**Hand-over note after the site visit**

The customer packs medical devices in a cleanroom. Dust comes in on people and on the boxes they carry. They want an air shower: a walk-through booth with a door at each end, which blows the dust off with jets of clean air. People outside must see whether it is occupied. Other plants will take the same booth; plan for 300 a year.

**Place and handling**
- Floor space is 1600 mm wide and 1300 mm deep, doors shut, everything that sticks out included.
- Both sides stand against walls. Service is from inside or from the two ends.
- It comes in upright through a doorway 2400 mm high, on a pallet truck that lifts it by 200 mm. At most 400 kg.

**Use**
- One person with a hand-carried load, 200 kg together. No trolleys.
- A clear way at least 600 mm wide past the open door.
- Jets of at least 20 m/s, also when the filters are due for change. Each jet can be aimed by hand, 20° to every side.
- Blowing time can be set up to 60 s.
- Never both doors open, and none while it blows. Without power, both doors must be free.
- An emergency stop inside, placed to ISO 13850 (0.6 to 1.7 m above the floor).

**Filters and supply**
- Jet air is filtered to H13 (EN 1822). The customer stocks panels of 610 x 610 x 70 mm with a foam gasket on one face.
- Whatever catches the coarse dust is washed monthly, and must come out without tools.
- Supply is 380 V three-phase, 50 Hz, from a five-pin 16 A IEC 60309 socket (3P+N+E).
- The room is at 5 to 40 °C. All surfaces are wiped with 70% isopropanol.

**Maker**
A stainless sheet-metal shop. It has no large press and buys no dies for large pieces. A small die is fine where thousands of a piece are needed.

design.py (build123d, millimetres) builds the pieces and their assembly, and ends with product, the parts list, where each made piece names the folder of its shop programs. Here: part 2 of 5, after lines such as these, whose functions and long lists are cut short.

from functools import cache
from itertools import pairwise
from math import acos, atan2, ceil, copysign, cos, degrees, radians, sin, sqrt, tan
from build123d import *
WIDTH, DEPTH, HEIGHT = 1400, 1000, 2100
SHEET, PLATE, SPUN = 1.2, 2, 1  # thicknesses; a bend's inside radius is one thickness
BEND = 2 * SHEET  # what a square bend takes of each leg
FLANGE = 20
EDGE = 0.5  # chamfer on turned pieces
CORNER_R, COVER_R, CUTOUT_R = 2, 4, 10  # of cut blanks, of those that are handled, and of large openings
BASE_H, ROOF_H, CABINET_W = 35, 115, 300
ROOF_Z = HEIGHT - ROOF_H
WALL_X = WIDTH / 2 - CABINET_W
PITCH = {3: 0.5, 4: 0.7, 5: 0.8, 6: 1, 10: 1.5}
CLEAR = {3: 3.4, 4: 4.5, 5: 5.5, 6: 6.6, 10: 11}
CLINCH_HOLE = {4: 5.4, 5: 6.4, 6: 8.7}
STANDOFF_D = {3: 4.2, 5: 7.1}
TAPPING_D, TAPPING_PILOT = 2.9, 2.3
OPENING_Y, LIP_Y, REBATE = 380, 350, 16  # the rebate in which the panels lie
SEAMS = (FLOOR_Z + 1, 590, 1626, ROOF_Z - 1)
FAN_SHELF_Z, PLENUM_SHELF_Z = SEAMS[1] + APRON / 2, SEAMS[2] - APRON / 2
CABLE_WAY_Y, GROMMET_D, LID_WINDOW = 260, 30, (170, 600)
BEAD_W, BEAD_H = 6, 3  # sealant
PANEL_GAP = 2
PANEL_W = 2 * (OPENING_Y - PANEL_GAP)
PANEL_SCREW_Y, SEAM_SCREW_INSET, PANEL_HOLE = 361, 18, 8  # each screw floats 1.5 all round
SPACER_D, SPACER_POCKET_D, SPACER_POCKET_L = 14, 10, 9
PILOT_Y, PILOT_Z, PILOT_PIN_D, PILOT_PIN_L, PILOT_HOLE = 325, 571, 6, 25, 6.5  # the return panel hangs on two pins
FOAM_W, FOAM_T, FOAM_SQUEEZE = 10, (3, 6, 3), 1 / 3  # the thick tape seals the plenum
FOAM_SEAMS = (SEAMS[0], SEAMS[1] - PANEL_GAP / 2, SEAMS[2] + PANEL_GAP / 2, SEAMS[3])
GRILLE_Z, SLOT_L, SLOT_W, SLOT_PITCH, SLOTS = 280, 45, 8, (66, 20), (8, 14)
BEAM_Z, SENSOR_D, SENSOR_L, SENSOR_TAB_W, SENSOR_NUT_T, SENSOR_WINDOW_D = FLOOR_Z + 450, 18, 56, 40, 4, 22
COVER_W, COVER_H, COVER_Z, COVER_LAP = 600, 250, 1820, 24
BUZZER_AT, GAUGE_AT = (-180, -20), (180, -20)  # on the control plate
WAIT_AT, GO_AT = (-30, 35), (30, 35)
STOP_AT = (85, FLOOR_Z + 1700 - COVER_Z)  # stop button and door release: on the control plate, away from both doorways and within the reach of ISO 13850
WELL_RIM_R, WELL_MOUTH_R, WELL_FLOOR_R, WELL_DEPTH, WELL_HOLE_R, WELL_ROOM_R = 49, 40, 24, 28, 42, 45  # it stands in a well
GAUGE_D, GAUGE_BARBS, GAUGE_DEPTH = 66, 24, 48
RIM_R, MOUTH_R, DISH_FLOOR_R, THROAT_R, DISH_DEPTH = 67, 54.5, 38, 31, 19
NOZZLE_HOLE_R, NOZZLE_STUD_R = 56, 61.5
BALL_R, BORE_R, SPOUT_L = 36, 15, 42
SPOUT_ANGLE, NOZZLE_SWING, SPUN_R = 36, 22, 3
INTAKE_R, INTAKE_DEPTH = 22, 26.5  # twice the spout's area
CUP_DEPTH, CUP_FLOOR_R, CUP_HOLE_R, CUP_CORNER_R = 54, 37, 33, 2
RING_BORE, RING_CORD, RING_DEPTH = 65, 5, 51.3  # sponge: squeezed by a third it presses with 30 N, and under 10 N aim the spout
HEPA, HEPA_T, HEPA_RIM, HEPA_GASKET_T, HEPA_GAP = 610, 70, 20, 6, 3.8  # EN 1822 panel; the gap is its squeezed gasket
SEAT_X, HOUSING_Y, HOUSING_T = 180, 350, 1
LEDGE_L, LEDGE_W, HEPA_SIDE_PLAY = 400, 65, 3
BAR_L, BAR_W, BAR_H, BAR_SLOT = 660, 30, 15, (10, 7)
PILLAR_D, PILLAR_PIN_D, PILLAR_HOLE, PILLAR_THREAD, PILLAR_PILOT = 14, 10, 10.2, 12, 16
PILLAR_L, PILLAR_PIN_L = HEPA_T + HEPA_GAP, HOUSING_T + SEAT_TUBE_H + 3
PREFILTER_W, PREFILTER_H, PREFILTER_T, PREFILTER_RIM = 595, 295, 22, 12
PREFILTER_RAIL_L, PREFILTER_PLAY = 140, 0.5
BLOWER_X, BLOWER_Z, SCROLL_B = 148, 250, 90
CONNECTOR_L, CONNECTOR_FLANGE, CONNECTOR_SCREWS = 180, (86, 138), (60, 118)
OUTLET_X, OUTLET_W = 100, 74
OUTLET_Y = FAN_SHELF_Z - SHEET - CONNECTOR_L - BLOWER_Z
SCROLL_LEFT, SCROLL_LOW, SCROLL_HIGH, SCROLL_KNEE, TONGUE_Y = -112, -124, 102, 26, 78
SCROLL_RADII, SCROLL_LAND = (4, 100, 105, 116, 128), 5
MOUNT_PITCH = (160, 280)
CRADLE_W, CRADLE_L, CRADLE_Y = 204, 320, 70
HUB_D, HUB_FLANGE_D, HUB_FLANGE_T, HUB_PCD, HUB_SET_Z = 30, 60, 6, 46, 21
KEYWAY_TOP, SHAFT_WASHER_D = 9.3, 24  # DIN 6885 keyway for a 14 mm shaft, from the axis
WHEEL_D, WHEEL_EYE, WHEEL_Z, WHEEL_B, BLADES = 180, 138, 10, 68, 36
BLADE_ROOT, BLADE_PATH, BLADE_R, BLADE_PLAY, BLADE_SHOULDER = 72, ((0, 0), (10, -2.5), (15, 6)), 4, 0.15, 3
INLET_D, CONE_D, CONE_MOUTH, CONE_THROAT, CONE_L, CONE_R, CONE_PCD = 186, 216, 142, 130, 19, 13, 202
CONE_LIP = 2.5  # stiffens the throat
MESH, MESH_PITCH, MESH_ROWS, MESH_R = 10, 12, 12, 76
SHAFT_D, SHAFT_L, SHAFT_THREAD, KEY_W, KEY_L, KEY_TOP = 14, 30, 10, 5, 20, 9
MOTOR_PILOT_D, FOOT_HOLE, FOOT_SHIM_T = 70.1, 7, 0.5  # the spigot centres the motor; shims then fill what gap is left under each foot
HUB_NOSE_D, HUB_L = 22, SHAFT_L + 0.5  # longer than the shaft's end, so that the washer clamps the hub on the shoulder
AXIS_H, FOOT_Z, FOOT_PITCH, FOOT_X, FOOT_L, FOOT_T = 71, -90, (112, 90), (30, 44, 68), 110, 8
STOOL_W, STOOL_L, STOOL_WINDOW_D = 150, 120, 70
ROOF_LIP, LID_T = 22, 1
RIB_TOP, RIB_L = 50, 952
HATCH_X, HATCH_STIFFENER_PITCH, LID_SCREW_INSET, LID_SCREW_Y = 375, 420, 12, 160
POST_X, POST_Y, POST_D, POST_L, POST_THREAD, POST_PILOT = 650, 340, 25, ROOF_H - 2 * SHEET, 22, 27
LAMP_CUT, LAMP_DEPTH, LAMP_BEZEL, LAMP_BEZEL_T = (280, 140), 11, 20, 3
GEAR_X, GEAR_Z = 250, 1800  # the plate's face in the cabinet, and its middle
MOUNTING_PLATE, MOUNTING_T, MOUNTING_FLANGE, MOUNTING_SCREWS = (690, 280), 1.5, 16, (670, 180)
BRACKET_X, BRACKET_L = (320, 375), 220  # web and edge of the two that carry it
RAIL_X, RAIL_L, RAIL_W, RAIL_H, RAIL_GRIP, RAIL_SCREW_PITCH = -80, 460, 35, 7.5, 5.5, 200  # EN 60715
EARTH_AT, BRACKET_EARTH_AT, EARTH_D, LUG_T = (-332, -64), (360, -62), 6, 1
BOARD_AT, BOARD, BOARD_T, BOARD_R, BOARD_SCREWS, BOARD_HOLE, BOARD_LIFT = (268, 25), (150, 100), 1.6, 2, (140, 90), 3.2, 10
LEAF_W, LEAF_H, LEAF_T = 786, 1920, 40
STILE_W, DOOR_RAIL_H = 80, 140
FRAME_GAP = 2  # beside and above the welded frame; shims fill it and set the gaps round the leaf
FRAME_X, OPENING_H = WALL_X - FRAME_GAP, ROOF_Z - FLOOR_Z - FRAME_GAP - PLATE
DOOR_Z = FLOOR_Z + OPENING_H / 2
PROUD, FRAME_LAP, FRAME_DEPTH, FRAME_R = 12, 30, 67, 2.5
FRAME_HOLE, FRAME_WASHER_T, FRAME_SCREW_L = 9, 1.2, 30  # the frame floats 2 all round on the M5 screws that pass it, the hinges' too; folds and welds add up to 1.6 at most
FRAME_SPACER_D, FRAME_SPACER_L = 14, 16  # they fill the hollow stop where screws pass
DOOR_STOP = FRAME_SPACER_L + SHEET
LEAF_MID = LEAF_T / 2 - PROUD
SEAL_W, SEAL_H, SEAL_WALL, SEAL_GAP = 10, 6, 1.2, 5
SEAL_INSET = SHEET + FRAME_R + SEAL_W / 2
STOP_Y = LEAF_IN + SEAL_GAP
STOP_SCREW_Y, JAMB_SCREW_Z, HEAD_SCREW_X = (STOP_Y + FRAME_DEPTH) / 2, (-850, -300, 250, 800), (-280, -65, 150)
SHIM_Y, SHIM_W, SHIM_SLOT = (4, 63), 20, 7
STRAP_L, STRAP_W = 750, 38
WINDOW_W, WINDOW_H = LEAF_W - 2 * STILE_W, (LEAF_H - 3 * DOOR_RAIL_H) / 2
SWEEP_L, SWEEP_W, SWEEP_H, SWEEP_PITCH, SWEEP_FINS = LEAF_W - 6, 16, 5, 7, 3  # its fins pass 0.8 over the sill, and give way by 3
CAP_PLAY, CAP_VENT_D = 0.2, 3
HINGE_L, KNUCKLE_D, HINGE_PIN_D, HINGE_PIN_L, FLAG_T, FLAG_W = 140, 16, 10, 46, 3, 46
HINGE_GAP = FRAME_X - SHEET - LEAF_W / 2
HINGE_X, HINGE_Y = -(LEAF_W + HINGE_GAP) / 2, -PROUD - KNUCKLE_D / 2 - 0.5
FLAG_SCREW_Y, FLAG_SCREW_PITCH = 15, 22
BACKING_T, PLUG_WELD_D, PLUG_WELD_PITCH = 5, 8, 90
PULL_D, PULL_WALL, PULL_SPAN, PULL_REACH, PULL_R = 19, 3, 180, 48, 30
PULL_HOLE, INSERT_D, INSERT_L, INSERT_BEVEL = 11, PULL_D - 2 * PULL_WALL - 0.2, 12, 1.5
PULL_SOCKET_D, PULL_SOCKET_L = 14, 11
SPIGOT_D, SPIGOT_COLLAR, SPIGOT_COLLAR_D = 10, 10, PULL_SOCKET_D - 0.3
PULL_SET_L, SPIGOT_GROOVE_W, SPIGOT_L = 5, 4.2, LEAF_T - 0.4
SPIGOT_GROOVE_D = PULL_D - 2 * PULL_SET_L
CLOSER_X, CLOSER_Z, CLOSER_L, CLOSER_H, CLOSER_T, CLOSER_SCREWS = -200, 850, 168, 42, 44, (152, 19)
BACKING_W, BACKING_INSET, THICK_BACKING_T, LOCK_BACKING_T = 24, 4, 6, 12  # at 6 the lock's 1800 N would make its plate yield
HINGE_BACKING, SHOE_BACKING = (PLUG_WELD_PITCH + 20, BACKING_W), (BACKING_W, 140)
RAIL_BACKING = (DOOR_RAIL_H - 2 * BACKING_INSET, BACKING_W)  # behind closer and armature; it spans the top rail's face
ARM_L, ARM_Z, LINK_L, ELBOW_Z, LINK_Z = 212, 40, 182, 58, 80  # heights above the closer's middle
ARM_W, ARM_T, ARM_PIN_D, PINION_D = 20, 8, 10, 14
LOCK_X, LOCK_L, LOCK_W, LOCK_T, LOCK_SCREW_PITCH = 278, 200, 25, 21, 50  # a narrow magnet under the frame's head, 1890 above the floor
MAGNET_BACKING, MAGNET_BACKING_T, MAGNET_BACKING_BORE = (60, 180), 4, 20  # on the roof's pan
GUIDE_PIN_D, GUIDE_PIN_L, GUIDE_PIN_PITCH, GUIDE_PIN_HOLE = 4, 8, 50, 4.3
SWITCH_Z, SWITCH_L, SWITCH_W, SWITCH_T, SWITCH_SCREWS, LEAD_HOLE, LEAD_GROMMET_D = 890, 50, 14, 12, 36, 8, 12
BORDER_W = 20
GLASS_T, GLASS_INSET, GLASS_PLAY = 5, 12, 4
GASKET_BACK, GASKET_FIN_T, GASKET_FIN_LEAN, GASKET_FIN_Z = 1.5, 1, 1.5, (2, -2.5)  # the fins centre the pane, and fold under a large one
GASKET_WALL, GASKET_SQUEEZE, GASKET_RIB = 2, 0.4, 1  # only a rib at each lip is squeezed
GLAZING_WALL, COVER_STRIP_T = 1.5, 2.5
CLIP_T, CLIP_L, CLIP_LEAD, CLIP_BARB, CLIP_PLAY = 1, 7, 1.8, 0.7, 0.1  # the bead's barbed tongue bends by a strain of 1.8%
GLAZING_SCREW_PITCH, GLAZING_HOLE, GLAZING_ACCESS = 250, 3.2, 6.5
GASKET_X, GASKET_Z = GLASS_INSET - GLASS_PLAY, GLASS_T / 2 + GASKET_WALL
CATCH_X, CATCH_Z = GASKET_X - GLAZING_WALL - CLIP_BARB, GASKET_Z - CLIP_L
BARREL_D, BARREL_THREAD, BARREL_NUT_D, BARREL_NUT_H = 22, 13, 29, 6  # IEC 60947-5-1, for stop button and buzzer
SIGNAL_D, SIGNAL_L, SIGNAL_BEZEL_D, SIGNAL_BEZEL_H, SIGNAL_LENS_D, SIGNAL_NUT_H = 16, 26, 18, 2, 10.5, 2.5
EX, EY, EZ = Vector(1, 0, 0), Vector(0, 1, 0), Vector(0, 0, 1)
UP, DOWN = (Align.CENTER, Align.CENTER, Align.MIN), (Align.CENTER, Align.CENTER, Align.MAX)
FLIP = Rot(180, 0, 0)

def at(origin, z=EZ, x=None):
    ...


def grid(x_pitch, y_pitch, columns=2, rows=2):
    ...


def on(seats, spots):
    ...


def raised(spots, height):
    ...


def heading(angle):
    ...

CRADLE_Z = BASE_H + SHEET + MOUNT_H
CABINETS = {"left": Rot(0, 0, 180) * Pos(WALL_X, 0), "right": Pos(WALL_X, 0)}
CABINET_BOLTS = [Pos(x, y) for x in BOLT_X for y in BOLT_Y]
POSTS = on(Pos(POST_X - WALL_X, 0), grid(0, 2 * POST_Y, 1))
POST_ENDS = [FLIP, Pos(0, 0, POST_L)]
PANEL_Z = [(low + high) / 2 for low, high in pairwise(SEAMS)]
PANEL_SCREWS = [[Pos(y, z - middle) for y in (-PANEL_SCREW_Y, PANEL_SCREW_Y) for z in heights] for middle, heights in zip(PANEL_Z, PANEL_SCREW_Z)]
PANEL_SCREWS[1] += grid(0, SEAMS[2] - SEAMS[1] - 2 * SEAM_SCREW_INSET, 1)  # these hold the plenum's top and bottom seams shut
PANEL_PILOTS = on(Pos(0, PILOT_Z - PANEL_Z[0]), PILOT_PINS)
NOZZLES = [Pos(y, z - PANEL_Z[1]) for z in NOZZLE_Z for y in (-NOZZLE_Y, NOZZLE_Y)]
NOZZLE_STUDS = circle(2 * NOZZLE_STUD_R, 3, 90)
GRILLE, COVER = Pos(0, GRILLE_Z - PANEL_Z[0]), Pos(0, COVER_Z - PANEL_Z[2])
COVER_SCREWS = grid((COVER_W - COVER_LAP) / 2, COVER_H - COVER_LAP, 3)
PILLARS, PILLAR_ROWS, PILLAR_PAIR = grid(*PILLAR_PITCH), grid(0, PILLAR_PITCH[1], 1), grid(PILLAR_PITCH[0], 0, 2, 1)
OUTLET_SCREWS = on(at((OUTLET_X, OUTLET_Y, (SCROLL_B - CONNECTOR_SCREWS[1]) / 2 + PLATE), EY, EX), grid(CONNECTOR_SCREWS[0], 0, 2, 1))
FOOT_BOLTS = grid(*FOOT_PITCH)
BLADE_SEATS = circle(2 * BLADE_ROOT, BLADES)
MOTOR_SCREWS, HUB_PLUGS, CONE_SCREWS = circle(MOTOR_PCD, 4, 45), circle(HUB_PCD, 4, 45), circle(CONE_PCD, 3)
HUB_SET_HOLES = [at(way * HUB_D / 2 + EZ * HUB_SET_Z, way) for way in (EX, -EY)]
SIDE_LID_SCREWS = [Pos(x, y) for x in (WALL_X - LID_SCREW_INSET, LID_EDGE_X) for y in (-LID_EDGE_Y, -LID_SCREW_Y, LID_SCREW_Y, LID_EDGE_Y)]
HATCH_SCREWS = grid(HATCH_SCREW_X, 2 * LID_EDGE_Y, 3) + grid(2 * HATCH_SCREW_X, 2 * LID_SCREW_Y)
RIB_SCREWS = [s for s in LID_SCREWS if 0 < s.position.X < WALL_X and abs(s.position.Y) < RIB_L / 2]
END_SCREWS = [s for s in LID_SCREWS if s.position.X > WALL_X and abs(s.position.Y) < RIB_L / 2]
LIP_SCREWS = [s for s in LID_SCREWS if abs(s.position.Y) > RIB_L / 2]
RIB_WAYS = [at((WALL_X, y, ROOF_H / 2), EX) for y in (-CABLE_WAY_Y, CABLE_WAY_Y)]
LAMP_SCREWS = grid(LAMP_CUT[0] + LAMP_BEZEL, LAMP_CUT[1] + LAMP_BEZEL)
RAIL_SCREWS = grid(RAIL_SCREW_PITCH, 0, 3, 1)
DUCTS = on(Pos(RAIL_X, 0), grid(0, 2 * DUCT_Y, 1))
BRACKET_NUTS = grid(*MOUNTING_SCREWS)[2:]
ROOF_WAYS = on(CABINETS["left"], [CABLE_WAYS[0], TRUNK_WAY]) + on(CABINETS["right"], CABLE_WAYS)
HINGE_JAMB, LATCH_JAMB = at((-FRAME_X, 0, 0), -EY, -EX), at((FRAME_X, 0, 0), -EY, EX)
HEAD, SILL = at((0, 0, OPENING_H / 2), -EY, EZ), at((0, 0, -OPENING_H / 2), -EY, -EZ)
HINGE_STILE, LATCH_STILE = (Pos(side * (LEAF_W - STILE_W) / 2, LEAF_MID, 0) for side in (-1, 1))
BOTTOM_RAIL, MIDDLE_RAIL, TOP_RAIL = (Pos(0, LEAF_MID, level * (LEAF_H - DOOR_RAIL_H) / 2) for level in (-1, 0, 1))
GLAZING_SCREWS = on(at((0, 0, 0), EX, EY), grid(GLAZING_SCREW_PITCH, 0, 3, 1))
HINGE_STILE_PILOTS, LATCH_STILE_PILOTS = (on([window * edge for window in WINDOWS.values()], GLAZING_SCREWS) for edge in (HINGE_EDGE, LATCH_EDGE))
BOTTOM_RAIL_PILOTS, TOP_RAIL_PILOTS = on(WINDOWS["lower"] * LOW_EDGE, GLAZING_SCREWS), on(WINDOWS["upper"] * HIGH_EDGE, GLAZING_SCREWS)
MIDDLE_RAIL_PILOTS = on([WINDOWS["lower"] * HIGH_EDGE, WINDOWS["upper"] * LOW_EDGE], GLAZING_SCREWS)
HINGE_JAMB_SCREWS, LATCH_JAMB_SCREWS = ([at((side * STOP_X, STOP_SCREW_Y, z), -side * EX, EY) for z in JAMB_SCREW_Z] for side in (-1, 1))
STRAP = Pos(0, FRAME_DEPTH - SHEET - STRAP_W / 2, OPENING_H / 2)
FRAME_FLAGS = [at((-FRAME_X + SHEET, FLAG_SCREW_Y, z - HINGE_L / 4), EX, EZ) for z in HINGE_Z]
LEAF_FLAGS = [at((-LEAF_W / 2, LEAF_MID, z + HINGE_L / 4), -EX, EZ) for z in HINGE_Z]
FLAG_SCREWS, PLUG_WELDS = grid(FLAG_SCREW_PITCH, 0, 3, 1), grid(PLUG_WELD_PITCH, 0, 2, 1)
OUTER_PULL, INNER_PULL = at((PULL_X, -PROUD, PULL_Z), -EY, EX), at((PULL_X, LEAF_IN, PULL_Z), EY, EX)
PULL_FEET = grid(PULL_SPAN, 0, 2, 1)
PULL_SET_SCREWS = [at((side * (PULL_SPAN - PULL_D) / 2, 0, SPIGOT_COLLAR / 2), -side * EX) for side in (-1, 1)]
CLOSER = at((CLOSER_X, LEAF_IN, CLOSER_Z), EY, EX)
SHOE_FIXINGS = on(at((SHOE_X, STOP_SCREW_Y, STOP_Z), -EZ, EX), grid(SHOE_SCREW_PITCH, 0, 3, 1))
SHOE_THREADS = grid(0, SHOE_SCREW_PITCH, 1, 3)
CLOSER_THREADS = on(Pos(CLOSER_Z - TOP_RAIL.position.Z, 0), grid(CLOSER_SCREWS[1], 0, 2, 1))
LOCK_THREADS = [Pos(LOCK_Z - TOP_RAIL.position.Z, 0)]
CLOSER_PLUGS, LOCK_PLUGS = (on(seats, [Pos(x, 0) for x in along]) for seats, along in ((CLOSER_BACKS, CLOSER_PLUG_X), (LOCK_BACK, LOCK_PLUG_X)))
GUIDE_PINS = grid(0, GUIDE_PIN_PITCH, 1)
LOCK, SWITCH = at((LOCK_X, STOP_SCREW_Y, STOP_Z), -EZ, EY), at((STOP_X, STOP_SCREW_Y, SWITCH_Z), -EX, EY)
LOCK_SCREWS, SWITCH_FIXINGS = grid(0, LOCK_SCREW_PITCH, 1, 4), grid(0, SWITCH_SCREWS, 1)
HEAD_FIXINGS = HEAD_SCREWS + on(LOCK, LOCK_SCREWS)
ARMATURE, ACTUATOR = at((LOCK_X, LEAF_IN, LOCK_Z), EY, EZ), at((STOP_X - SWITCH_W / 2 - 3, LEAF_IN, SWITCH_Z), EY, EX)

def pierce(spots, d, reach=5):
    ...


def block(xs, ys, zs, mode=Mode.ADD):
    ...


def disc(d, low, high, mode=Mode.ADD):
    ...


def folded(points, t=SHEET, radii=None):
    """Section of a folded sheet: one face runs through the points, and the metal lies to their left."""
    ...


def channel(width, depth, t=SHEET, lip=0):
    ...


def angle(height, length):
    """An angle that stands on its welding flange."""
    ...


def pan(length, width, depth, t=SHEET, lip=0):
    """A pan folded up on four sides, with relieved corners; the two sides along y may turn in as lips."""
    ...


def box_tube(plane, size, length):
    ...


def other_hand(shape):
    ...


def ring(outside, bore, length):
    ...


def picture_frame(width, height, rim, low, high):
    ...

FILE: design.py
def make_clamp_pillar():
    """Its pin is welded through the seat's rail. It guides the filter, and the bar is bolted down hard on it, which sets the gasket's squeeze."""
    with BuildPart() as pillar:
        disc(PILLAR_D, 0, PILLAR_L)
        disc(PILLAR_PIN_D, -PILLAR_PIN_L, 0)
        chamfer(pillar.edges().group_by(Axis.Z)[0] + pillar.edges().group_by(Axis.Z)[-1], EDGE)
        pierce([Pos(0, 0, PILLAR_L)], 6, PILLAR_THREAD)
        pierce([Pos(0, 0, PILLAR_L)], 6 - PITCH[6], PILLAR_PILOT)
    return pillar.part


def make_housing_sealant():
    """Runs round the inside of the housing, so that no air gets past the filter through its seams."""
    width, height = 2 * (HOUSING_Y - HOUSING_T), PLENUM_SHELF_Z - FAN_SHELF_Z
    wall = SEAT_X - CABINET_W + SHEET
    with BuildPart() as bead:
        with BuildSketch(Plane.XZ.offset(-height / 2), Plane.XZ.offset(height / 2 - BEAD_H)):  # on both shelves
            with Locations((0, (wall - HOUSING_T) / 2)):
                RectangleRounded(width, -wall - HOUSING_T, HOUSING_T)
                Rectangle(width - 2 * BEAD_W, -wall - HOUSING_T - 2 * BEAD_W, mode=Mode.SUBTRACT)
        extrude(amount=BEAD_H)
        with Locations((0, 0, wall)), GridLocations(width - BEAD_H, 0, 2, 1):  # up the outer wall
            Box(BEAD_H, height, BEAD_W, align=UP)
    return bead.part


def make_filter_ledge():
    """The unclamped filter stands on it."""
    return angle(LEDGE_W, LEDGE_L)


def make_clamp_bar():
    with BuildPart() as bar:
        extrude(Plane.YZ * channel(BAR_W, BAR_H, PLATE), amount=BAR_L / 2, both=True)
        with BuildSketch(), Locations(*PILLAR_PAIR):
            SlotOverall(*BAR_SLOT)
        extrude(amount=PLATE, mode=Mode.SUBTRACT)
    return bar.part


def make_hepa_frame():
    return picture_frame(HEPA, HEPA, HEPA_RIM, 0, HEPA_T)


def make_hepa_gasket():
    low = -HEPA_GAP - HOUSING_T / 2
    return picture_frame(HEPA - 4, HEPA - 4, HEPA_RIM - 4, low, low + HEPA_GASKET_T)


def pleats(width, height, low, high, count, thick):
    crests = [(width * (k / (2 * count) - 0.5), high - thick if k % 2 else low) for k in range(2 * count + 1)]
    with BuildPart() as pack:
        with BuildSketch(Plane.XZ):
            Polygon(*crests, *[(x, z + thick) for x, z in reversed(crests)], align=None)
        extrude(amount=height / 2, both=True)
    return pack.part


def make_hepa_pack():
    return pleats(HEPA - 2 * HEPA_RIM, HEPA - 2 * HEPA_RIM, 8, HEPA_T - 8, 40, 8)


def make_prefilter_frame():
    with BuildPart() as frame:
        add(picture_frame(PREFILTER_W, PREFILTER_H, PREFILTER_RIM, -PREFILTER_T, 0))
        chamfer(frame.faces().sort_by(Axis.Z)[0].outer_wire().edges(), 1)
    return frame.part


def make_prefilter_pad():
    return pleats(PREFILTER_W - 2 * PREFILTER_RIM, PREFILTER_H - 2 * PREFILTER_RIM, 1 - PREFILTER_T, -2, 14, 5)


def make_prefilter_rail():
    deep = -PREFILTER_T - PREFILTER_PLAY
    with BuildPart() as rail:
        extrude(Plane.XZ * folded([(FLANGE, 0), (0, 0), (0, deep), (-PREFILTER_RIM, deep)]), amount=PREFILTER_RAIL_L / 2, both=True)
    return rail.part


# ======== Wall panels and nozzles
def panel(level):
    depth = REBATE - FOAM_T[level] * (1 - FOAM_SQUEEZE)
    with BuildPart() as part:
        add(pan(PANEL_W, SEAMS[level + 1] - SEAMS[level] - PANEL_GAP, depth), rotation=(180, 0, 0))
        pierce(PANEL_SCREWS[level], PANEL_HOLE)
    return part.part


def make_return_panel():
    with BuildPart() as part:
        add(panel(0))
        with BuildSketch():
            with Locations(GRILLE), GridLocations(*SLOT_PITCH, *SLOTS):
                SlotOverall(SLOT_L, SLOT_W)
        extrude(amount=-SHEET, mode=Mode.SUBTRACT)
        pierce([Pos(0, BEAM_Z - PANEL_Z[0])], SENSOR_WINDOW_D)
        pierce(PANEL_PILOTS, PILOT_HOLE)
    return part.part


def make_nozzle_panel():
    with BuildPart() as part:
        add(panel(1))
        pierce(NOZZLES, 2 * NOZZLE_HOLE_R)
        pierce(on(NOZZLES, NOZZLE_STUDS), CLEAR[3])
    return part.part


def make_header_panel():
    with BuildPart() as part:
        add(panel(2))
        with BuildSketch(), Locations(COVER):
            RectangleRounded(COVER_W - 2 * COVER_LAP, COVER_H - 2 * COVER_LAP, CUTOUT_R)
        extrude(amount=-SHEET, mode=Mode.SUBTRACT)
        pierce([COVER * Pos(*STOP_AT)], 2 * WELL_ROOM_R)
        pierce(on(COVER, COVER_SCREWS), CLINCH_HOLE[4])
    return part.part


def cover(thickness):
    with BuildPart() as part:
        with BuildSketch():
            RectangleRounded(COVER_W, COVER_H, COVER_R)
        extrude(amount=thickness)
        pierce(COVER_SCREWS, CLEAR[4])
    return part.part


def make_service_cover():
    return cover(LID_T)


def make_control_plate():
    with BuildPart() as plate:
        add(cover(PLATE))
        pierce([Pos(*BUZZER_AT)], BARREL_D + 0.3)  # IEC 60947-5-1, 22 mm
        pierce([Pos(*WAIT_AT), Pos(*GO_AT)], SIGNAL_D + 0.2)
        pierce([Pos(*GAUGE_AT)], GAUGE_D + 1)
        pierce([Pos(*STOP_AT)], 2 * WELL_HOLE_R)
    return plate.part


def make_stop_well():
    """Only the mushroom's dome stands out of it: a palm strikes it, and fingers reach round it to twist it free."""
    face = [(WELL_RIM_R, SPUN), (WELL_MOUTH_R, SPUN), (WELL_FLOOR_R, -WELL_DEPTH), ((BARREL_D + 0.3) / 2, -WELL_DEPTH)]  # IEC 60947-5-1, 22 mm
    with BuildPart() as well:
        revolve(Plane.XZ * folded(face, SPUN, (SPUN_R, SPUN_R)), Axis.Z)
    return well.part


def foam(level):
    return picture_frame(2 * (OPENING_Y - EDGE), FOAM_SEAMS[level + 1] - FOAM_SEAMS[level], FOAM_W, 0, FOAM_T[level])


def make_return_foam():
    return foam(0)


def make_panel_foam():
    return foam(1)


def make_header_foam():
    return foam(2)


def make_panel_spacer():
    """Stands in the rebate; the panel is screwed down on it, which sets the foam's squeeze."""
    with BuildPart() as spacer:
        disc(STANDOFF_D[5] + 0.05, 0.1, SHEET)  # the knurled shank bites into the hole
        disc(SPACER_D, SHEET, REBATE)
        with Locations((0, 0, REBATE)):
            CounterBoreHole(2.5, SPACER_POCKET_D / 2, SPACER_POCKET_L)
    return spacer.part


def make_pilot_pin():
    with BuildPart() as pin:
        disc(PILOT_HOLE + 0.05, 0, SHEET)  # its head sinks flush and drives the sheet into an undercut
        disc(PILOT_PIN_D, SHEET, PILOT_PIN_L)
        chamfer(pin.edges().group_by(Axis.Z)[-1], 2)
    return pin.part


def make_nozzle_dish():
    face = [(RIM_R, SPUN), (MOUTH_R, SPUN), (DISH_FLOOR_R, SPUN - DISH_DEPTH), (THROAT_R, SPUN - DISH_DEPTH)]
    with BuildPart() as dish:
        revolve(Plane.XZ * folded(face, SPUN, (SPUN_R, SPUN_R + SPUN)), Axis.Z)
        pierce(NOZZLE_STUDS, 3)
    return dish.part


def make_nozzle_ball():
    with BuildPart() as ball:
        with BuildSketch(Plane.XZ) as wall:
            with BuildLine():
                for inset in (0, SPUN):
                    r, back = BALL_R - inset, inset - INTAKE_DEPTH
                    heel, shoulder = (sqrt(r**2 - back**2), back), heading(90 - SPOUT_ANGLE) * r
                    Line((INTAKE_R, back), heel)
                    ThreePointArc(heel, (r, 0), shoulder)
                    Line(shoulder, (BORE_R + SPUN - inset, SPOUT_L))
                Line((BORE_R, SPOUT_L), (BORE_R + SPUN, SPOUT_L))
                Line((INTAKE_R, -INTAKE_DEPTH), (INTAKE_R, SPUN - INTAKE_DEPTH))
            make_face()
            fillet(wall.vertices().filter_by(lambda corner: corner.X > (INTAKE_R if corner.Y < 0 else BORE_R + SPUN) + SPUN), SPUN_R)  # heel and shoulder
        revolve(axis=Axis.Z)
    return ball.part


def make_nozzle_cup():
    back = [(CUP_HOLE_R, -CUP_DEPTH), (CUP_FLOOR_R, -CUP_DEPTH), (NOZZLE_HOLE_R, -SHEET - SPUN), (RIM_R, -SHEET - SPUN)]
    with BuildPart() as cup:
        revolve(Plane.XZ * folded(back, SPUN, (CUP_CORNER_R, SPUN_R)), Axis.Z)
        pierce(NOZZLE_STUDS, CLEAR[3])
    return cup.part


def make_nozzle_ring():
    with BuildPart() as part:
        Torus((RING_BORE + RING_CORD) / 2, RING_CORD / 2)
    return part.part


# ======== Blower
@cache
def scroll_plate():
    """A side of the scroll: it stands on the cradle, and its top is folded out as the outlet's flange."""
    foot, neck = CRADLE_Z + PLATE - BLOWER_Z, OUTLET_Y - FLANGE
    left, top = SCROLL_LEFT - SCROLL_LAND, CONE_D / 2 + 4
    near, far = OUTLET_X - CONNECTOR_FLANGE[0] / 2, OUTLET_X + CONNECTOR_FLANGE[0] / 2
    stand, rim = CRADLE_W / 2 - 2 * PLATE, foot + FLANGE
    with BuildPart() as plate:
        with BuildSketch():
            Polygon((-stand, rim), (-stand, foot), (stand, foot), (stand, rim), (far, SCROLL_LOW), (far, neck), (near, neck), (near, top),
                    (left / 2, top), (left, top / 2), (left, SCROLL_LOW), align=None)
        extrude(amount=PLATE)
        lip = [(OUTLET_Y, PLATE - (CONNECTOR_FLANGE[1] - SCROLL_B) / 2), (OUTLET_Y, PLATE), (neck, PLATE)]
        extrude(Plane.YZ.offset(near) * folded(lip, PLATE), amount=far - near, dir=EX)
        pierce(OUTLET_SCREWS, CLINCH_HOLE[5])
    return plate.part


def make_motor_plate():
    with BuildPart() as plate:
        add(scroll_plate())
        pierce([Pos()], MOTOR_PILOT_D)  # IEC 60072 face FT85
        pierce(MOTOR_SCREWS, CLEAR[6])
    return plate.part


def make_inlet_plate():
    with BuildPart() as plate:
        mirror(scroll_plate(), about=Plane.XY)
        pierce([Pos()], INLET_D)
        pierce(CONE_SCREWS, CLINCH_HOLE[4])
    return plate.part


def make_scroll_wrap():
    near, far = OUTLET_X - OUTLET_W / 2, OUTLET_X + OUTLET_W / 2
    spiral = [(far, OUTLET_Y), (far, SCROLL_LOW), (SCROLL_LEFT, SCROLL_LOW), (SCROLL_LEFT, SCROLL_HIGH), (SCROLL_KNEE, SCROLL_HIGH), (near, TONGUE_Y), (near, OUTLET_Y)]
    with BuildPart() as wrap:
        extrude(folded(spiral, radii=SCROLL_RADII[::-1]), amount=SCROLL_B, dir=EZ)
    return wrap.part


def make_blower_cradle():
    with BuildPart() as cradle:
        extrude(Plane.XZ * channel(CRADLE_W, FLANGE, PLATE), amount=CRADLE_L / 2, both=True)
        pierce(grid(*MOUNT_PITCH), CLEAR[6])
    return cradle.part


def make_motor_stool():
    """Carries the motor, which on the scroll's side alone would nod at its running speed."""
    height = BLOWER_Z - AXIS_H - FOOT_SHIM_T - CRADLE_Z - PLATE
    with BuildPart() as stool:
        extrude(Plane.XZ * channel(STOOL_W, height, PLATE), amount=STOOL_L / 2, both=True)
        pierce(FOOT_BOLTS, FOOT_HOLE)  # IEC 60072 frame 71
        pierce([at((0, 0, height / 2), EX)], STOOL_WINDOW_D, STOOL_W)  # lets a spanner in
    return stool.part


def blade_tab():
    return folded([Vector(*BLADE_PATH[1]).normalized() * BLADE_SHOULDER, *BLADE_PATH[1:]], radii=[BLADE_R])


def make_blade():
    """Its tabs stand in the slots of disc and ring, which its shoulders hold apart."""
    with BuildPart() as blade:
        extrude(blade_tab(), amount=WHEEL_B, dir=EZ)
        extrude(Plane.XY.offset(PLATE) * folded(BLADE_PATH, radii=[BLADE_R]), amount=WHEEL_B - PLATE - SHEET, dir=EZ)
    return blade.part


def slotted_disc(bore, thickness):
    with BuildSketch() as slot:
        add(blade_tab())
        offset(amount=BLADE_PLAY)
    with BuildPart() as part:
        with BuildSketch():
            Circle(WHEEL_D / 2)
            Circle(bore / 2, mode=Mode.SUBTRACT)
            with Locations(*BLADE_SEATS):
                add(slot.sketch, mode=Mode.SUBTRACT)
        extrude(amount=thickness)
    return part.part


def make_wheel_disc():
    with BuildPart() as part:
        add(slotted_disc(HUB_D + 0.2, PLATE))
        pierce(HUB_PLUGS, PLUG_WELD_D)
    return part.part


def make_wheel_ring():
    return slotted_disc(WHEEL_EYE, SHEET)


def make_wheel_hub():
    with BuildPart() as hub:
        disc(HUB_FLANGE_D, WHEEL_Z - HUB_FLANGE_T, WHEEL_Z)
        chamfer(hub.edges().filter_by(GeomType.CIRCLE), EDGE)
        disc(HUB_D, WHEEL_Z, HUB_L)
        disc(HUB_NOSE_D, 0, WHEEL_Z)
        Hole(SHAFT_D / 2)
        levels = hub.edges().filter_by(GeomType.CIRCLE).group_by(Axis.Z)
        chamfer(levels[0] + levels[-1], EDGE)
        block((0, KEYWAY_TOP), (-KEY_W / 2, KEY_W / 2), (0, HUB_L), Mode.SUBTRACT)
        pierce(HUB_SET_HOLES, 5, HUB_D / 3)
    return hub.part


def make_shaft_washer():
    return ring(SHAFT_WASHER_D, CLEAR[5], PLATE)


def make_inlet_cone():
    bell = [(CONE_D / 2, SPUN), (CONE_MOUTH / 2, SPUN), (CONE_THROAT / 2, SPUN - CONE_L), (CONE_THROAT / 2 - CONE_LIP, SPUN - CONE_L)]
    with BuildPart() as cone:
        revolve(Plane.XZ * folded(bell, SPUN, (CONE_R, 2 * SPUN)), Axis.Z)
        pierce(CONE_SCREWS, CLEAR[4])
    return cone.part


def make_inlet_guard():
    with BuildPart() as guard:
        with BuildSketch():
            Circle(CONE_D / 2)
            with Locations(*[spot for spot in grid(MESH_PITCH, MESH_PITCH, MESH_ROWS, MESH_ROWS) if spot.position.length < MESH_R]):
                Rectangle(MESH, MESH, mode=Mode.SUBTRACT)
        extrude(amount=SHEET)
        pierce(CONE_SCREWS, CLEAR[4])
    return guard.part


def make_duct_connector():
    folds = [(PLATE + (CONNECTOR_L - 2 * PLATE) * k / 10, 6 * (k % 2)) for k in range(11)]
    with BuildPart() as connector:
        for wall, mode in ((1.5, Mode.ADD), (0, Mode.SUBTRACT)):
            for z, swell in folds:
                with BuildSketch(Plane.XY.offset(z)):
                    Rectangle(OUTLET_W + 2 * wall + swell, SCROLL_B + 2 * wall + swell)
            loft(ruled=True, mode=mode)
        with BuildSketch(Plane.XY, Plane.XY.offset(CONNECTOR_L - PLATE)):
            Rectangle(*CONNECTOR_FLANGE)
            Rectangle(OUTLET_W, SCROLL_B, mode=Mode.SUBTRACT)
            with GridLocations(*CONNECTOR_SCREWS, 2, 2):
                Circle(CLEAR[5] / 2, mode=Mode.SUBTRACT)
        extrude(amount=PLATE)
    return connector.part


# ======== Roof
def make_roof_pan():
    cabinets = list(CABINETS.values())
    with BuildPart() as roof:
        extrude(Plane.YZ * channel(DEPTH, ROOF_H - SHEET, lip=ROOF_LIP), amount=WIDTH / 2, both=True)
        Box(*LAMP_CUT, 2 * SHEET, mode=Mode.SUBTRACT)
        pierce(LIP_SCREWS + LAMP_SCREWS, CLINCH_HOLE[4])
        for head in grid(0, DEPTH - 2 * STOP_SCREW_Y, 1):
            pierce([head * Pos(x, 0) for x in HEAD_SCREW_X], CLINCH_HOLE[5])
            pierce(on(head * Pos(LOCK_X, 0) * Rot(0, 0, 90), LOCK_SCREWS), CLEAR[5])
            pierce([head * Pos(LOCK_X, 0)], LEAD_GROMMET_D)
        pierce(on(cabinets, CABINET_BOLTS), CLEAR[6])
        pierce(on(cabinets, POSTS), CLEAR[10])
        pierce(ROOF_WAYS, GROMMET_D)
    return roof.part


def make_roof_end():
    x, top, inside = WIDTH / 2, ROOF_H - SHEET, DEPTH / 2 - SHEET
    with BuildPart() as end:
        extrude(Plane.XZ * folded([(x - FLANGE, SHEET), (x, SHEET), (x, top), (x - ROOF_LIP, top)]), amount=RIB_L / 2, both=True)
        block((x - SHEET, x), (-inside, inside), (SHEET + BEND, top - BEND))  # the web runs on under the pan's lips
        pierce(END_SCREWS, CLINCH_HOLE[4])
    return end.part


def make_roof_rib():
    section = [(WALL_X - FLANGE, SHEET), (WALL_X, SHEET), (WALL_X, ROOF_H - SHEET), (WALL_X - RIB_TOP, ROOF_H - SHEET)]
    with BuildPart() as rib:
        extrude(Plane.XZ * folded(section), amount=RIB_L / 2, both=True)
        pierce(RIB_SCREWS, CLINCH_HOLE[4])
        pierce(RIB_WAYS, GROMMET_D)
    return rib.part


def make_roof_side_lid():
    with BuildPart() as lid:
        block((HATCH_X + 1, WIDTH / 2), (BEND - DEPTH / 2, DEPTH / 2 - BEND), (0, LID_T))
        fillet(lid.edges().filter_by(Axis.Z), CORNER_R)
        pierce(SIDE_LID_SCREWS, CLEAR[4])
        pierce(on(CABINETS["right"], POSTS), CLEAR[10])
    return lid.part


def make_roof_hatch():
    with BuildPart() as hatch:
        with BuildSketch():
            RectangleRounded(2 * HATCH_X, DEPTH - 2 * BEND, CORNER_R)
        extrude(amount=LID_T)
        pierce(HATCH_SCREWS, CLEAR[4])
    return hatch.part


def make_lifting_post():
    with BuildPart() as post:
        disc(POST_D, 0, POST_L)
        chamfer(post.edges().filter_by(GeomType.CIRCLE), EDGE)
        pierce(POST_ENDS, 10, POST_THREAD)
        pierce(POST_ENDS, 10 - PITCH[10], POST_PILOT)
    return post.part


# ======== Switchgear
def make_plate_bracket():
    (web, edge), wall = BRACKET_X, GEAR_X + MOUNTING_T + 2 * SHEET - CABINET_W
    with BuildPart() as bracket:
        extrude(Plane.XZ * folded([(edge, 0), (web, 0), (web, wall), (web - FLANGE, wall)]), amount=BRACKET_L / 2, both=True)
        pierce(BRACKET_NUTS, CLINCH_HOLE[5])
        pierce([Pos(*BRACKET_EARTH_AT)], EARTH_D)
    return bracket.part


def make_mounting_plate():
    """Its long edges are folded back, and carry it from bracket to bracket. It passes the header panel's opening with its gear on."""
    with BuildPart() as plate:
        extrude(FLIP * (Plane.YZ * channel(MOUNTING_PLATE[1], MOUNTING_FLANGE, MOUNTING_T)), amount=MOUNTING_PLATE[0] / 2, both=True)
        pierce(grid(*MOUNTING_SCREWS), CLEAR[5])
        pierce(on([Pos(RAIL_X, 0), *DUCTS], RAIL_SCREWS), CLINCH_HOLE[4])
        pierce(on(Pos(*BOARD_AT), grid(*BOARD_SCREWS)), STANDOFF_D[3])
        pierce([Pos(*EARTH_AT)], EARTH_D)
    return plate.part


def make_relay_board():
    with BuildPart() as board:
        with BuildSketch():
            RectangleRounded(*BOARD, BOARD_R)
        extrude(amount=BOARD_T)
        pierce(grid(*BOARD_SCREWS), BOARD_HOLE)
    return board.part


# ======== Door frames: x runs outward from the opening's edge, z out of the wall, y along the member
def frame_member(span, stop_leg=None, sill_end=0):
    """The section wraps the wall's edge. Its flat faces are mitred; the cut crosses each bend squarely."""
    casing = [(FRAME_LAP, 0), (FRAME_LAP, PROUD), (-SHEET, PROUD)]
    stop = [(-SHEET, -STOP_Y), (-DOOR_STOP, -STOP_Y), (-DOOR_STOP, -FRAME_DEPTH), (stop_leg, -FRAME_DEPTH)]
    section, bend = casing + ([(-SHEET, -FRAME_DEPTH)] if stop_leg is None else stop), FRAME_R + SHEET
    face = [(FRAME_R, -SHEET), (FRAME_R, FRAME_R), (FRAME_LAP - bend, FRAME_LAP - bend), (FRAME_LAP, FRAME_LAP - bend)]
    mitred = [(-DOOR_STOP, -DOOR_STOP), (bend - DOOR_STOP, -DOOR_STOP), (bend - DOOR_STOP, bend - DOOR_STOP), (-bend, -bend), (-bend, -SHEET), *face]
    butted = [(-DOOR_STOP, -SHEET), *face]
    ends = [[(x, end * (span / 2 + y)) for x, y in (butted if end == sill_end else mitred)] for end in (-1, 1)]
    with BuildPart() as member:
        extrude(Plane.XZ * folded(section, radii=[FRAME_R] * len(section)), amount=span / 2 + FRAME_LAP, both=True)
        with BuildSketch():
            Polygon(*ends[0], *ends[1][::-1], align=None)
        extrude(amount=2 * FRAME_DEPTH, both=True, mode=Mode.INTERSECT)
        if sill_end:  # a jamb's stop makes way for the head's
            block((-bend, 0), (sill_end * (bend - span / 2), -sill_end * span), (FRAME_R - STOP_Y, -FRAME_DEPTH), Mode.SUBTRACT)
    return member.part


@cache
def make_front_hinge_jamb():
    with BuildPart() as jamb:
        add(frame_member(OPENING_H, 0, sill_end=1))
        pierce(on(HINGE_JAMB.inverse(), HINGE_JAMB_SCREWS + on(FRAME_FLAGS, FLAG_SCREWS)), FRAME_HOLE)
    return jamb.part


def make_rear_hinge_jamb():
    return other_hand(make_front_hinge_jamb())


@cache
def make_front_latch_jamb():
    with BuildPart() as jamb:
        add(frame_member(OPENING_H, 0, sill_end=-1))
        pierce(on(LATCH_JAMB.inverse(), LATCH_JAMB_SCREWS), FRAME_HOLE)
        pierce(on(LATCH_JAMB.inverse() * SWITCH, SWITCH_FIXINGS), TAPPING_PILOT)
        pierce([LATCH_JAMB.inverse() * SWITCH], LEAD_HOLE)
    return jamb.part


def make_rear_latch_jamb():
    return other_hand(make_front_latch_jamb())


@cache
def make_front_frame_head():
    with BuildPart() as head:
        add(frame_member(2 * FRAME_X, PLATE))
        pierce(on(HEAD.inverse(), [*HEAD_FIXINGS, LOCK]), FRAME_HOLE)
        pierce(on(HEAD.inverse(), SHOE_FIXINGS), CLEAR[6])
    return head.part


def make_rear_frame_head():
    return other_hand(make_front_frame_head())


def make_sill():
    return frame_member(2 * FRAME_X)


def make_frame_spacer():
    return ring(FRAME_SPACER_D, FRAME_HOLE, FRAME_SPACER_L)


def make_frame_shim():
    """Slides over its screw from the chamber. The fitter picks or stacks the thickness that the gap asks for."""
    with BuildPart() as shim:
        with BuildSketch():
            with Locations((sum(SHIM_Y) / 2 - STOP_SCREW_Y, 0)):
                RectangleRounded(SHIM_Y[1] - SHIM_Y[0], SHIM_W, CORNER_R)
            with Locations((-STOP_SCREW_Y / 2, 0)):
                SlotCenterToCenter(STOP_SCREW_Y, SHIM_SLOT, mode=Mode.SUBTRACT)
        extrude(amount=-FRAME_GAP)
    return shim.part


def make_frame_joint():
    """Closes the shimmed gap toward the chamber."""
    with BuildPart() as joint:
        block((-WALL_X, WALL_X), (SHIM_Y[1], FRAME_DEPTH), (-OPENING_H / 2, ROOF_Z - DOOR_Z))
        block((-FRAME_X, FRAME_X), (0, FRAME_DEPTH), (-OPENING_H / 2, OPENING_H / 2 + PLATE), Mode.SUBTRACT)
    return joint.part


def magnet_backing_blank():
    with BuildPart() as blank:
        add(backing(MAGNET_BACKING, thickness=MAGNET_BACKING_T))
        Hole(MAGNET_BACKING_BORE / 2)
    return blank.part


def make_magnet_backing():
    """Leads the lock's 1800 N into the roof. Their moment of 61 N m twists the boxed head with 45 MPa, and ends in the latch jamb."""
    with BuildPart() as plate:
        add(magnet_backing_blank())
        pierce(LOCK_SCREWS, 4)
    return plate.part

def make_head_strap():
    """Closes the head's stop to a box, which the closer's arm and the lock can't twist. At the rear door it lies the other side up."""
    with BuildPart() as strap:
        Box(STRAP_L, STRAP_W, PLATE, align=UP)
        pierce(on(STRAP.inverse(), raised([*HEAD_FIXINGS, LOCK], -DOOR_STOP)), FRAME_HOLE)
    return strap.part


def door_seal(length):
    """The leaf bends the lip by 1 mm with 2 N a metre, which takes 4 of the closer's 18 N m."""
    half, root = SEAL_W / 2, SEAL_W * SEAL_WALL / (SEAL_H - SEAL_WALL)
    with BuildPart() as seal:
        with BuildSketch(Plane.XZ):
            Polygon((-half, 0), (half, 0), (half, SEAL_WALL), (-half, SEAL_H), (-half, SEAL_H - SEAL_WALL), (half - root, SEAL_WALL), (-half, SEAL_WALL), align=None)
        extrude(amount=length / 2, both=True)
    return seal.part


def make_jamb_seal():
    return door_seal(OPENING_H - 2 * SEAL_INSET + SEAL_W)


def make_head_seal():
    return door_seal(2 * (FRAME_X - SEAL_INSET) - SEAL_W)


# ======== Door leaves
def make_hinge_stile():
    flags = on(HINGE_STILE.inverse(), LEAF_FLAGS)
    with BuildPart() as stile:
        add(box_tube(Plane.XY, (STILE_W, LEAF_T), LEAF_H))
        pierce(on(flags, FLAG_SCREWS), CLEAR[5])
        pierce(on(flags, PLUG_WELDS), PLUG_WELD_D)
        pierce(on(HINGE_STILE.inverse(), HINGE_STILE_PILOTS), TAPPING_PILOT)
    return stile.part


@cache
def make_front_latch_stile():
    with BuildPart() as stile:
        add(box_tube(Plane.XY, (STILE_W, LEAF_T), LEAF_H))
        pierce([LATCH_STILE.inverse() * OUTER_PULL * PULL_FEET[1]], PULL_HOLE, LEAF_T)
        pierce(on(LATCH_STILE.inverse(), on(ACTUATOR, SWITCH_FIXINGS) + LATCH_STILE_PILOTS), TAPPING_PILOT)
    return stile.part


def make_rear_latch_stile():
    return other_hand(make_front_latch_stile())


@cache
def door_rail():
    return box_tube(Plane.YZ, (LEAF_T, DOOR_RAIL_H), WINDOW_W)


def make_bottom_rail():
    with BuildPart() as rail:
        add(door_rail())
        pierce(on(BOTTOM_RAIL.inverse(), BOTTOM_RAIL_PILOTS), TAPPING_PILOT)
    return rail.part


def make_middle_rail():
    with BuildPart() as rail:
        add(door_rail())
        pierce([MIDDLE_RAIL.inverse() * OUTER_PULL * PULL_FEET[0]], PULL_HOLE, LEAF_T)
        pierce(on(MIDDLE_RAIL.inverse(), MIDDLE_RAIL_PILOTS), TAPPING_PILOT)
    return rail.part


@cache
def make_front_top_rail():
    with BuildPart() as rail:
        add(door_rail())
        pierce(on(TOP_RAIL.inverse() * CLOSER, grid(*CLOSER_SCREWS)), CLEAR[5])
        pierce([TOP_RAIL.inverse() * ARMATURE], CLEAR[6])
        pierce(on(TOP_RAIL.inverse() * ARMATURE, GUIDE_PINS), GUIDE_PIN_HOLE)
        pierce(on(TOP_RAIL.inverse(), CLOSER_PLUGS + LOCK_PLUGS), PLUG_WELD_D)
        pierce(on(TOP_RAIL.inverse(), TOP_RAIL_PILOTS), TAPPING_PILOT)
    return rail.part


def make_rear_top_rail():
    return other_hand(make_front_top_rail())


def make_stile_cap():
    with BuildPart() as cap:
        with BuildSketch():
            RectangleRounded(STILE_W - 2 * SHEET - CAP_PLAY, LEAF_T - 2 * SHEET - CAP_PLAY, SHEET)
            Circle(CAP_VENT_D / 2, mode=Mode.SUBTRACT)  # vent for welding
        extrude(amount=-PLATE)
    return cap.part


def backing(size, screws=(), thread=5, thickness=BACKING_T):
    with BuildPart() as plate:
        with BuildSketch():
            RectangleRounded(*size, CORNER_R)
        extrude(amount=-thickness)
        if screws:
            pierce(screws, thread, thickness)
    return plate.part


def make_hinge_backing():
    return backing(HINGE_BACKING, FLAG_SCREWS)


def make_closer_backing():
    return backing(RAIL_BACKING, CLOSER_THREADS)


def make_shoe_backing():
    return backing(SHOE_BACKING, SHOE_THREADS, 6, THICK_BACKING_T)


def make_lock_backing():
    return backing(RAIL_BACKING, LOCK_THREADS, 6, LOCK_BACKING_T)


def mitred_strip(outline, length):
    with BuildPart() as strip:
        with BuildSketch(Plane.XZ):
            Polygon(*outline, align=None)
        extrude(amount=length / 2, both=True)
        with BuildSketch():  # mitres
            Polygon((0, -length / 2), (length / 2, 0), (0, length / 2), align=None)
        extrude(amount=LEAF_T, both=True, mode=Mode.INTERSECT)
    return strip.part


def glazing_frame(length):
    """A leg behind the glass, a shelf under it, and between shelf and screwed base a groove with a catch for the bead."""
    back, shelf = -GASKET_Z - GLAZING_WALL, GASKET_X - GLAZING_WALL
    leg = [(0, back), (BORDER_W, back), (BORDER_W, -GASKET_Z), (GASKET_X, -GASKET_Z), (GASKET_X, GASKET_Z)]
    groove = [(shelf, GASKET_Z), (CATCH_X, CATCH_Z), (shelf, CATCH_Z), (shelf, -GASKET_Z), (GLAZING_WALL, -GASKET_Z), (GLAZING_WALL, GASKET_Z)]
    with BuildPart() as frame:
        add(mitred_strip([*leg, *groove, (0, GASKET_Z)], length))
        pierce(GLAZING_SCREWS, GLAZING_HOLE)
        pierce(raised(GLAZING_SCREWS, GASKET_X), GLAZING_ACCESS)
    return frame.part


def make_upright_glazing_frame():
    return glazing_frame(WINDOW_H)


def make_level_glazing_frame():
    return glazing_frame(WINDOW_W)


def glazing_bead(length):
    """A cover strip that presses on the gasket, held by a tongue that springs past the frame's catch."""
    face, near, far = GASKET_Z + COVER_STRIP_T, CATCH_X - CLIP_PLAY - CLIP_T, CATCH_X - CLIP_PLAY
    strip = [(BORDER_W, GASKET_Z), (BORDER_W, face - EDGE), (BORDER_W - EDGE, face), (CLIP_PLAY, face), (CLIP_PLAY, GASKET_Z)]
    tongue = [(near, GASKET_Z), (near, CATCH_Z - CLIP_LEAD), (far - CLIP_T / 2, CATCH_Z - CLIP_LEAD), (far + CLIP_BARB, CATCH_Z), (far, CATCH_Z), (far, GASKET_Z)]
    return mitred_strip(strip + tongue, length)


def make_upright_glazing_bead():
    return glazing_bead(WINDOW_H)


def make_level_glazing_bead():
    return glazing_bead(WINDOW_W)


def glazing_gasket(length):
    face, back = GASKET_Z + GASKET_SQUEEZE, GLASS_INSET - GASKET_BACK
    rib = [(BORDER_W - 2 * GASKET_RIB, GASKET_Z), (BORDER_W - GASKET_RIB, face), (BORDER_W, face)]
    half = [(back, GASKET_Z), *rib, (BORDER_W, GLASS_T / 2), (GLASS_INSET, GLASS_T / 2)]
    fin = [(back, 0), (GASKET_X, GASKET_FIN_LEAN), (GASKET_X, GASKET_FIN_LEAN - GASKET_FIN_T), (back, -GASKET_FIN_T)]
    return mitred_strip([(x, -z) for x, z in half] + half[::-1] + [(x, root + z) for root in GASKET_FIN_Z for x, z in fin], length)


def make_upright_gasket():
    return glazing_gasket(WINDOW_H)


def make_level_gasket():
    return glazing_gasket(WINDOW_W)


def make_pane():
    with BuildPart() as pane:
        Box(WINDOW_W - 2 * GLASS_INSET, WINDOW_H - 2 * GLASS_INSET, GLASS_T)
    return pane.part


def make_door_sweep():
    with BuildPart() as sweep_strip:
        with BuildSketch(Plane.YZ):
            Rectangle(SWEEP_W, SEAL_WALL, align=(Align.CENTER, Align.MAX))
            with GridLocations(SWEEP_PITCH, 0, SWEEP_FINS, 1):
                Rectangle(SEAL_WALL, SWEEP_H, align=(Align.CENTER, Align.MAX))
        extrude(amount=SWEEP_L / 2, both=True)
    return sweep_strip.part


@cache
def make_outer_pull():
    with BuildPart() as pull:
        with BuildLine(Plane.XZ):
            FilletPolyline((-PULL_SPAN / 2, 0), (-PULL_SPAN / 2, PULL_REACH), (PULL_SPAN / 2, PULL_REACH), (PULL_SPAN / 2, 0), radius=PULL_R)
        with BuildSketch(), Locations(PULL_FEET[0]):
            Circle(PULL_D / 2)
            Circle(PULL_D / 2 - PULL_WALL, mode=Mode.SUBTRACT)
        sweep()
    return pull.part


def make_inner_pull():
    with BuildPart() as pull:
        add(make_outer_pull())
        pierce(PULL_FEET, PULL_SOCKET_D, PULL_SOCKET_L)
        pierce(PULL_SET_SCREWS, 4)
    return pull.part


def make_pull_insert():
    with BuildPart() as insert:
        disc(INSERT_D, 0, INSERT_L)
        chamfer(insert.edges().group_by(Axis.Z)[-1], EDGE)
        chamfer(insert.edges().group_by(Axis.Z)[0], INSERT_BEVEL)  # takes the weld, which is dressed flush
        Hole(3)
    return insert.part


def make_pull_spigot():
    """Its sleeve lets the screw nip the hollow leaf, but not crush it; the inner pull's set screw stands in the collar's groove."""
    with BuildPart() as spigot:
        disc(SPIGOT_COLLAR_D, 0, SPIGOT_COLLAR)
        disc(SPIGOT_D, -SPIGOT_L, 0)
        chamfer(spigot.edges().group_by(Axis.Z)[0] + spigot.edges().group_by(Axis.Z)[-1], EDGE)
        with Locations((0, 0, (SPIGOT_COLLAR - SPIGOT_GROOVE_W) / 2)):
            add(ring(PULL_D, SPIGOT_GROOVE_D, SPIGOT_GROOVE_W), mode=Mode.SUBTRACT)
        Hole(CLEAR[6] / 2)
    return spigot.part


# ======== Bought door fittings
def hinge_flag(side, screw_y):
    """Half of a lift-off hinge, shut: side -1 is the frame's, below the joint, and 1 the door's, above it."""
    back = side * HINGE_GAP / 2
    with BuildPart() as flag:
        disc(KNUCKLE_D, *sorted((side * 0.5, side * HINGE_L / 2)))
        chamfer(flag.edges().filter_by(GeomType.CIRCLE), 0.8)
        block((back, back - side * FLAG_T), (0, FLAG_W), (side * 2, side * (HINGE_L / 2 - 2)))
        with Locations(*on(at((back - side * FLAG_T, screw_y - HINGE_Y, side * HINGE_L / 4), -side * EX, EZ), FLAG_SCREWS)):
            CounterSinkHole(CLEAR[5] / 2, 5.6, FLAG_T, 90)
    return flag.part


@cache
def make_front_hinge_pin_flag():
    with BuildPart() as flag:
        add(hinge_flag(-1, FLAG_SCREW_Y))
        disc(HINGE_PIN_D, -1, HINGE_PIN_L)
        chamfer(flag.edges().group_by(Axis.Z)[-1], 2)
    return flag.part


def make_rear_hinge_pin_flag():
    return other_hand(make_front_hinge_pin_flag())


@cache
def make_front_hinge_door_flag():
    with BuildPart() as flag:
        add(hinge_flag(1, LEAF_MID))
        disc(HINGE_PIN_D + 0.1, 0, HINGE_PIN_L + 4, Mode.SUBTRACT)
    return flag.part


def make_rear_hinge_door_flag():
    return other_hand(make_front_hinge_door_flag())


def make_hinge_washer():
    return ring(KNUCKLE_D - 1, HINGE_PIN_D + 0.1, 1)


def make_closer_body():
    with BuildPart() as body:
        Box(CLOSER_L - 34, CLOSER_H, CLOSER_T, align=UP)
        fillet(body.edges().filter_by(Axis.X).group_by(Axis.Z)[-1], 8)
        Box(CLOSER_L, CLOSER_H - 4, 8, align=UP)
        with Locations(at((0, 0, CLOSER_T / 2 + 3), EX)):  # end plugs of the spring's bore
            Cylinder(13, CLOSER_L - 30)
        pierce(grid(*CLOSER_SCREWS), CLEAR[5], 8)
        pierce([at((0, 0, CLOSER_T / 2), EY)], PINION_D + 0.1, CLOSER_H)
    return body.part


def make_closer_arm():
    with BuildPart() as arm:
        disc(PINION_D, -CLOSER_H / 2 - 1, ARM_Z)
        disc(ARM_W + 2, -CLOSER_H / 2 - 6, -CLOSER_H / 2 - 0.1)
        disc(ARM_W + 2, CLOSER_H / 2 + 0.1, ARM_Z + ARM_T + 2)
        with BuildSketch(Plane.XY.offset(ARM_Z)), Locations((ARM_L / 2, 0)):
            SlotCenterToCenter(ARM_L, ARM_W)
        extrude(amount=ARM_T)
        with Locations((ARM_L, 0)):  # the elbow's rivet
            disc(ARM_W - 2, ARM_Z - 2, ELBOW_Z - 0.1)
            disc(ARM_PIN_D, ARM_Z, ELBOW_Z + ARM_T + 1)
            disc(ARM_W - 2, ELBOW_Z + ARM_T + 0.1, ELBOW_Z + ARM_T + 3)
    return arm.part
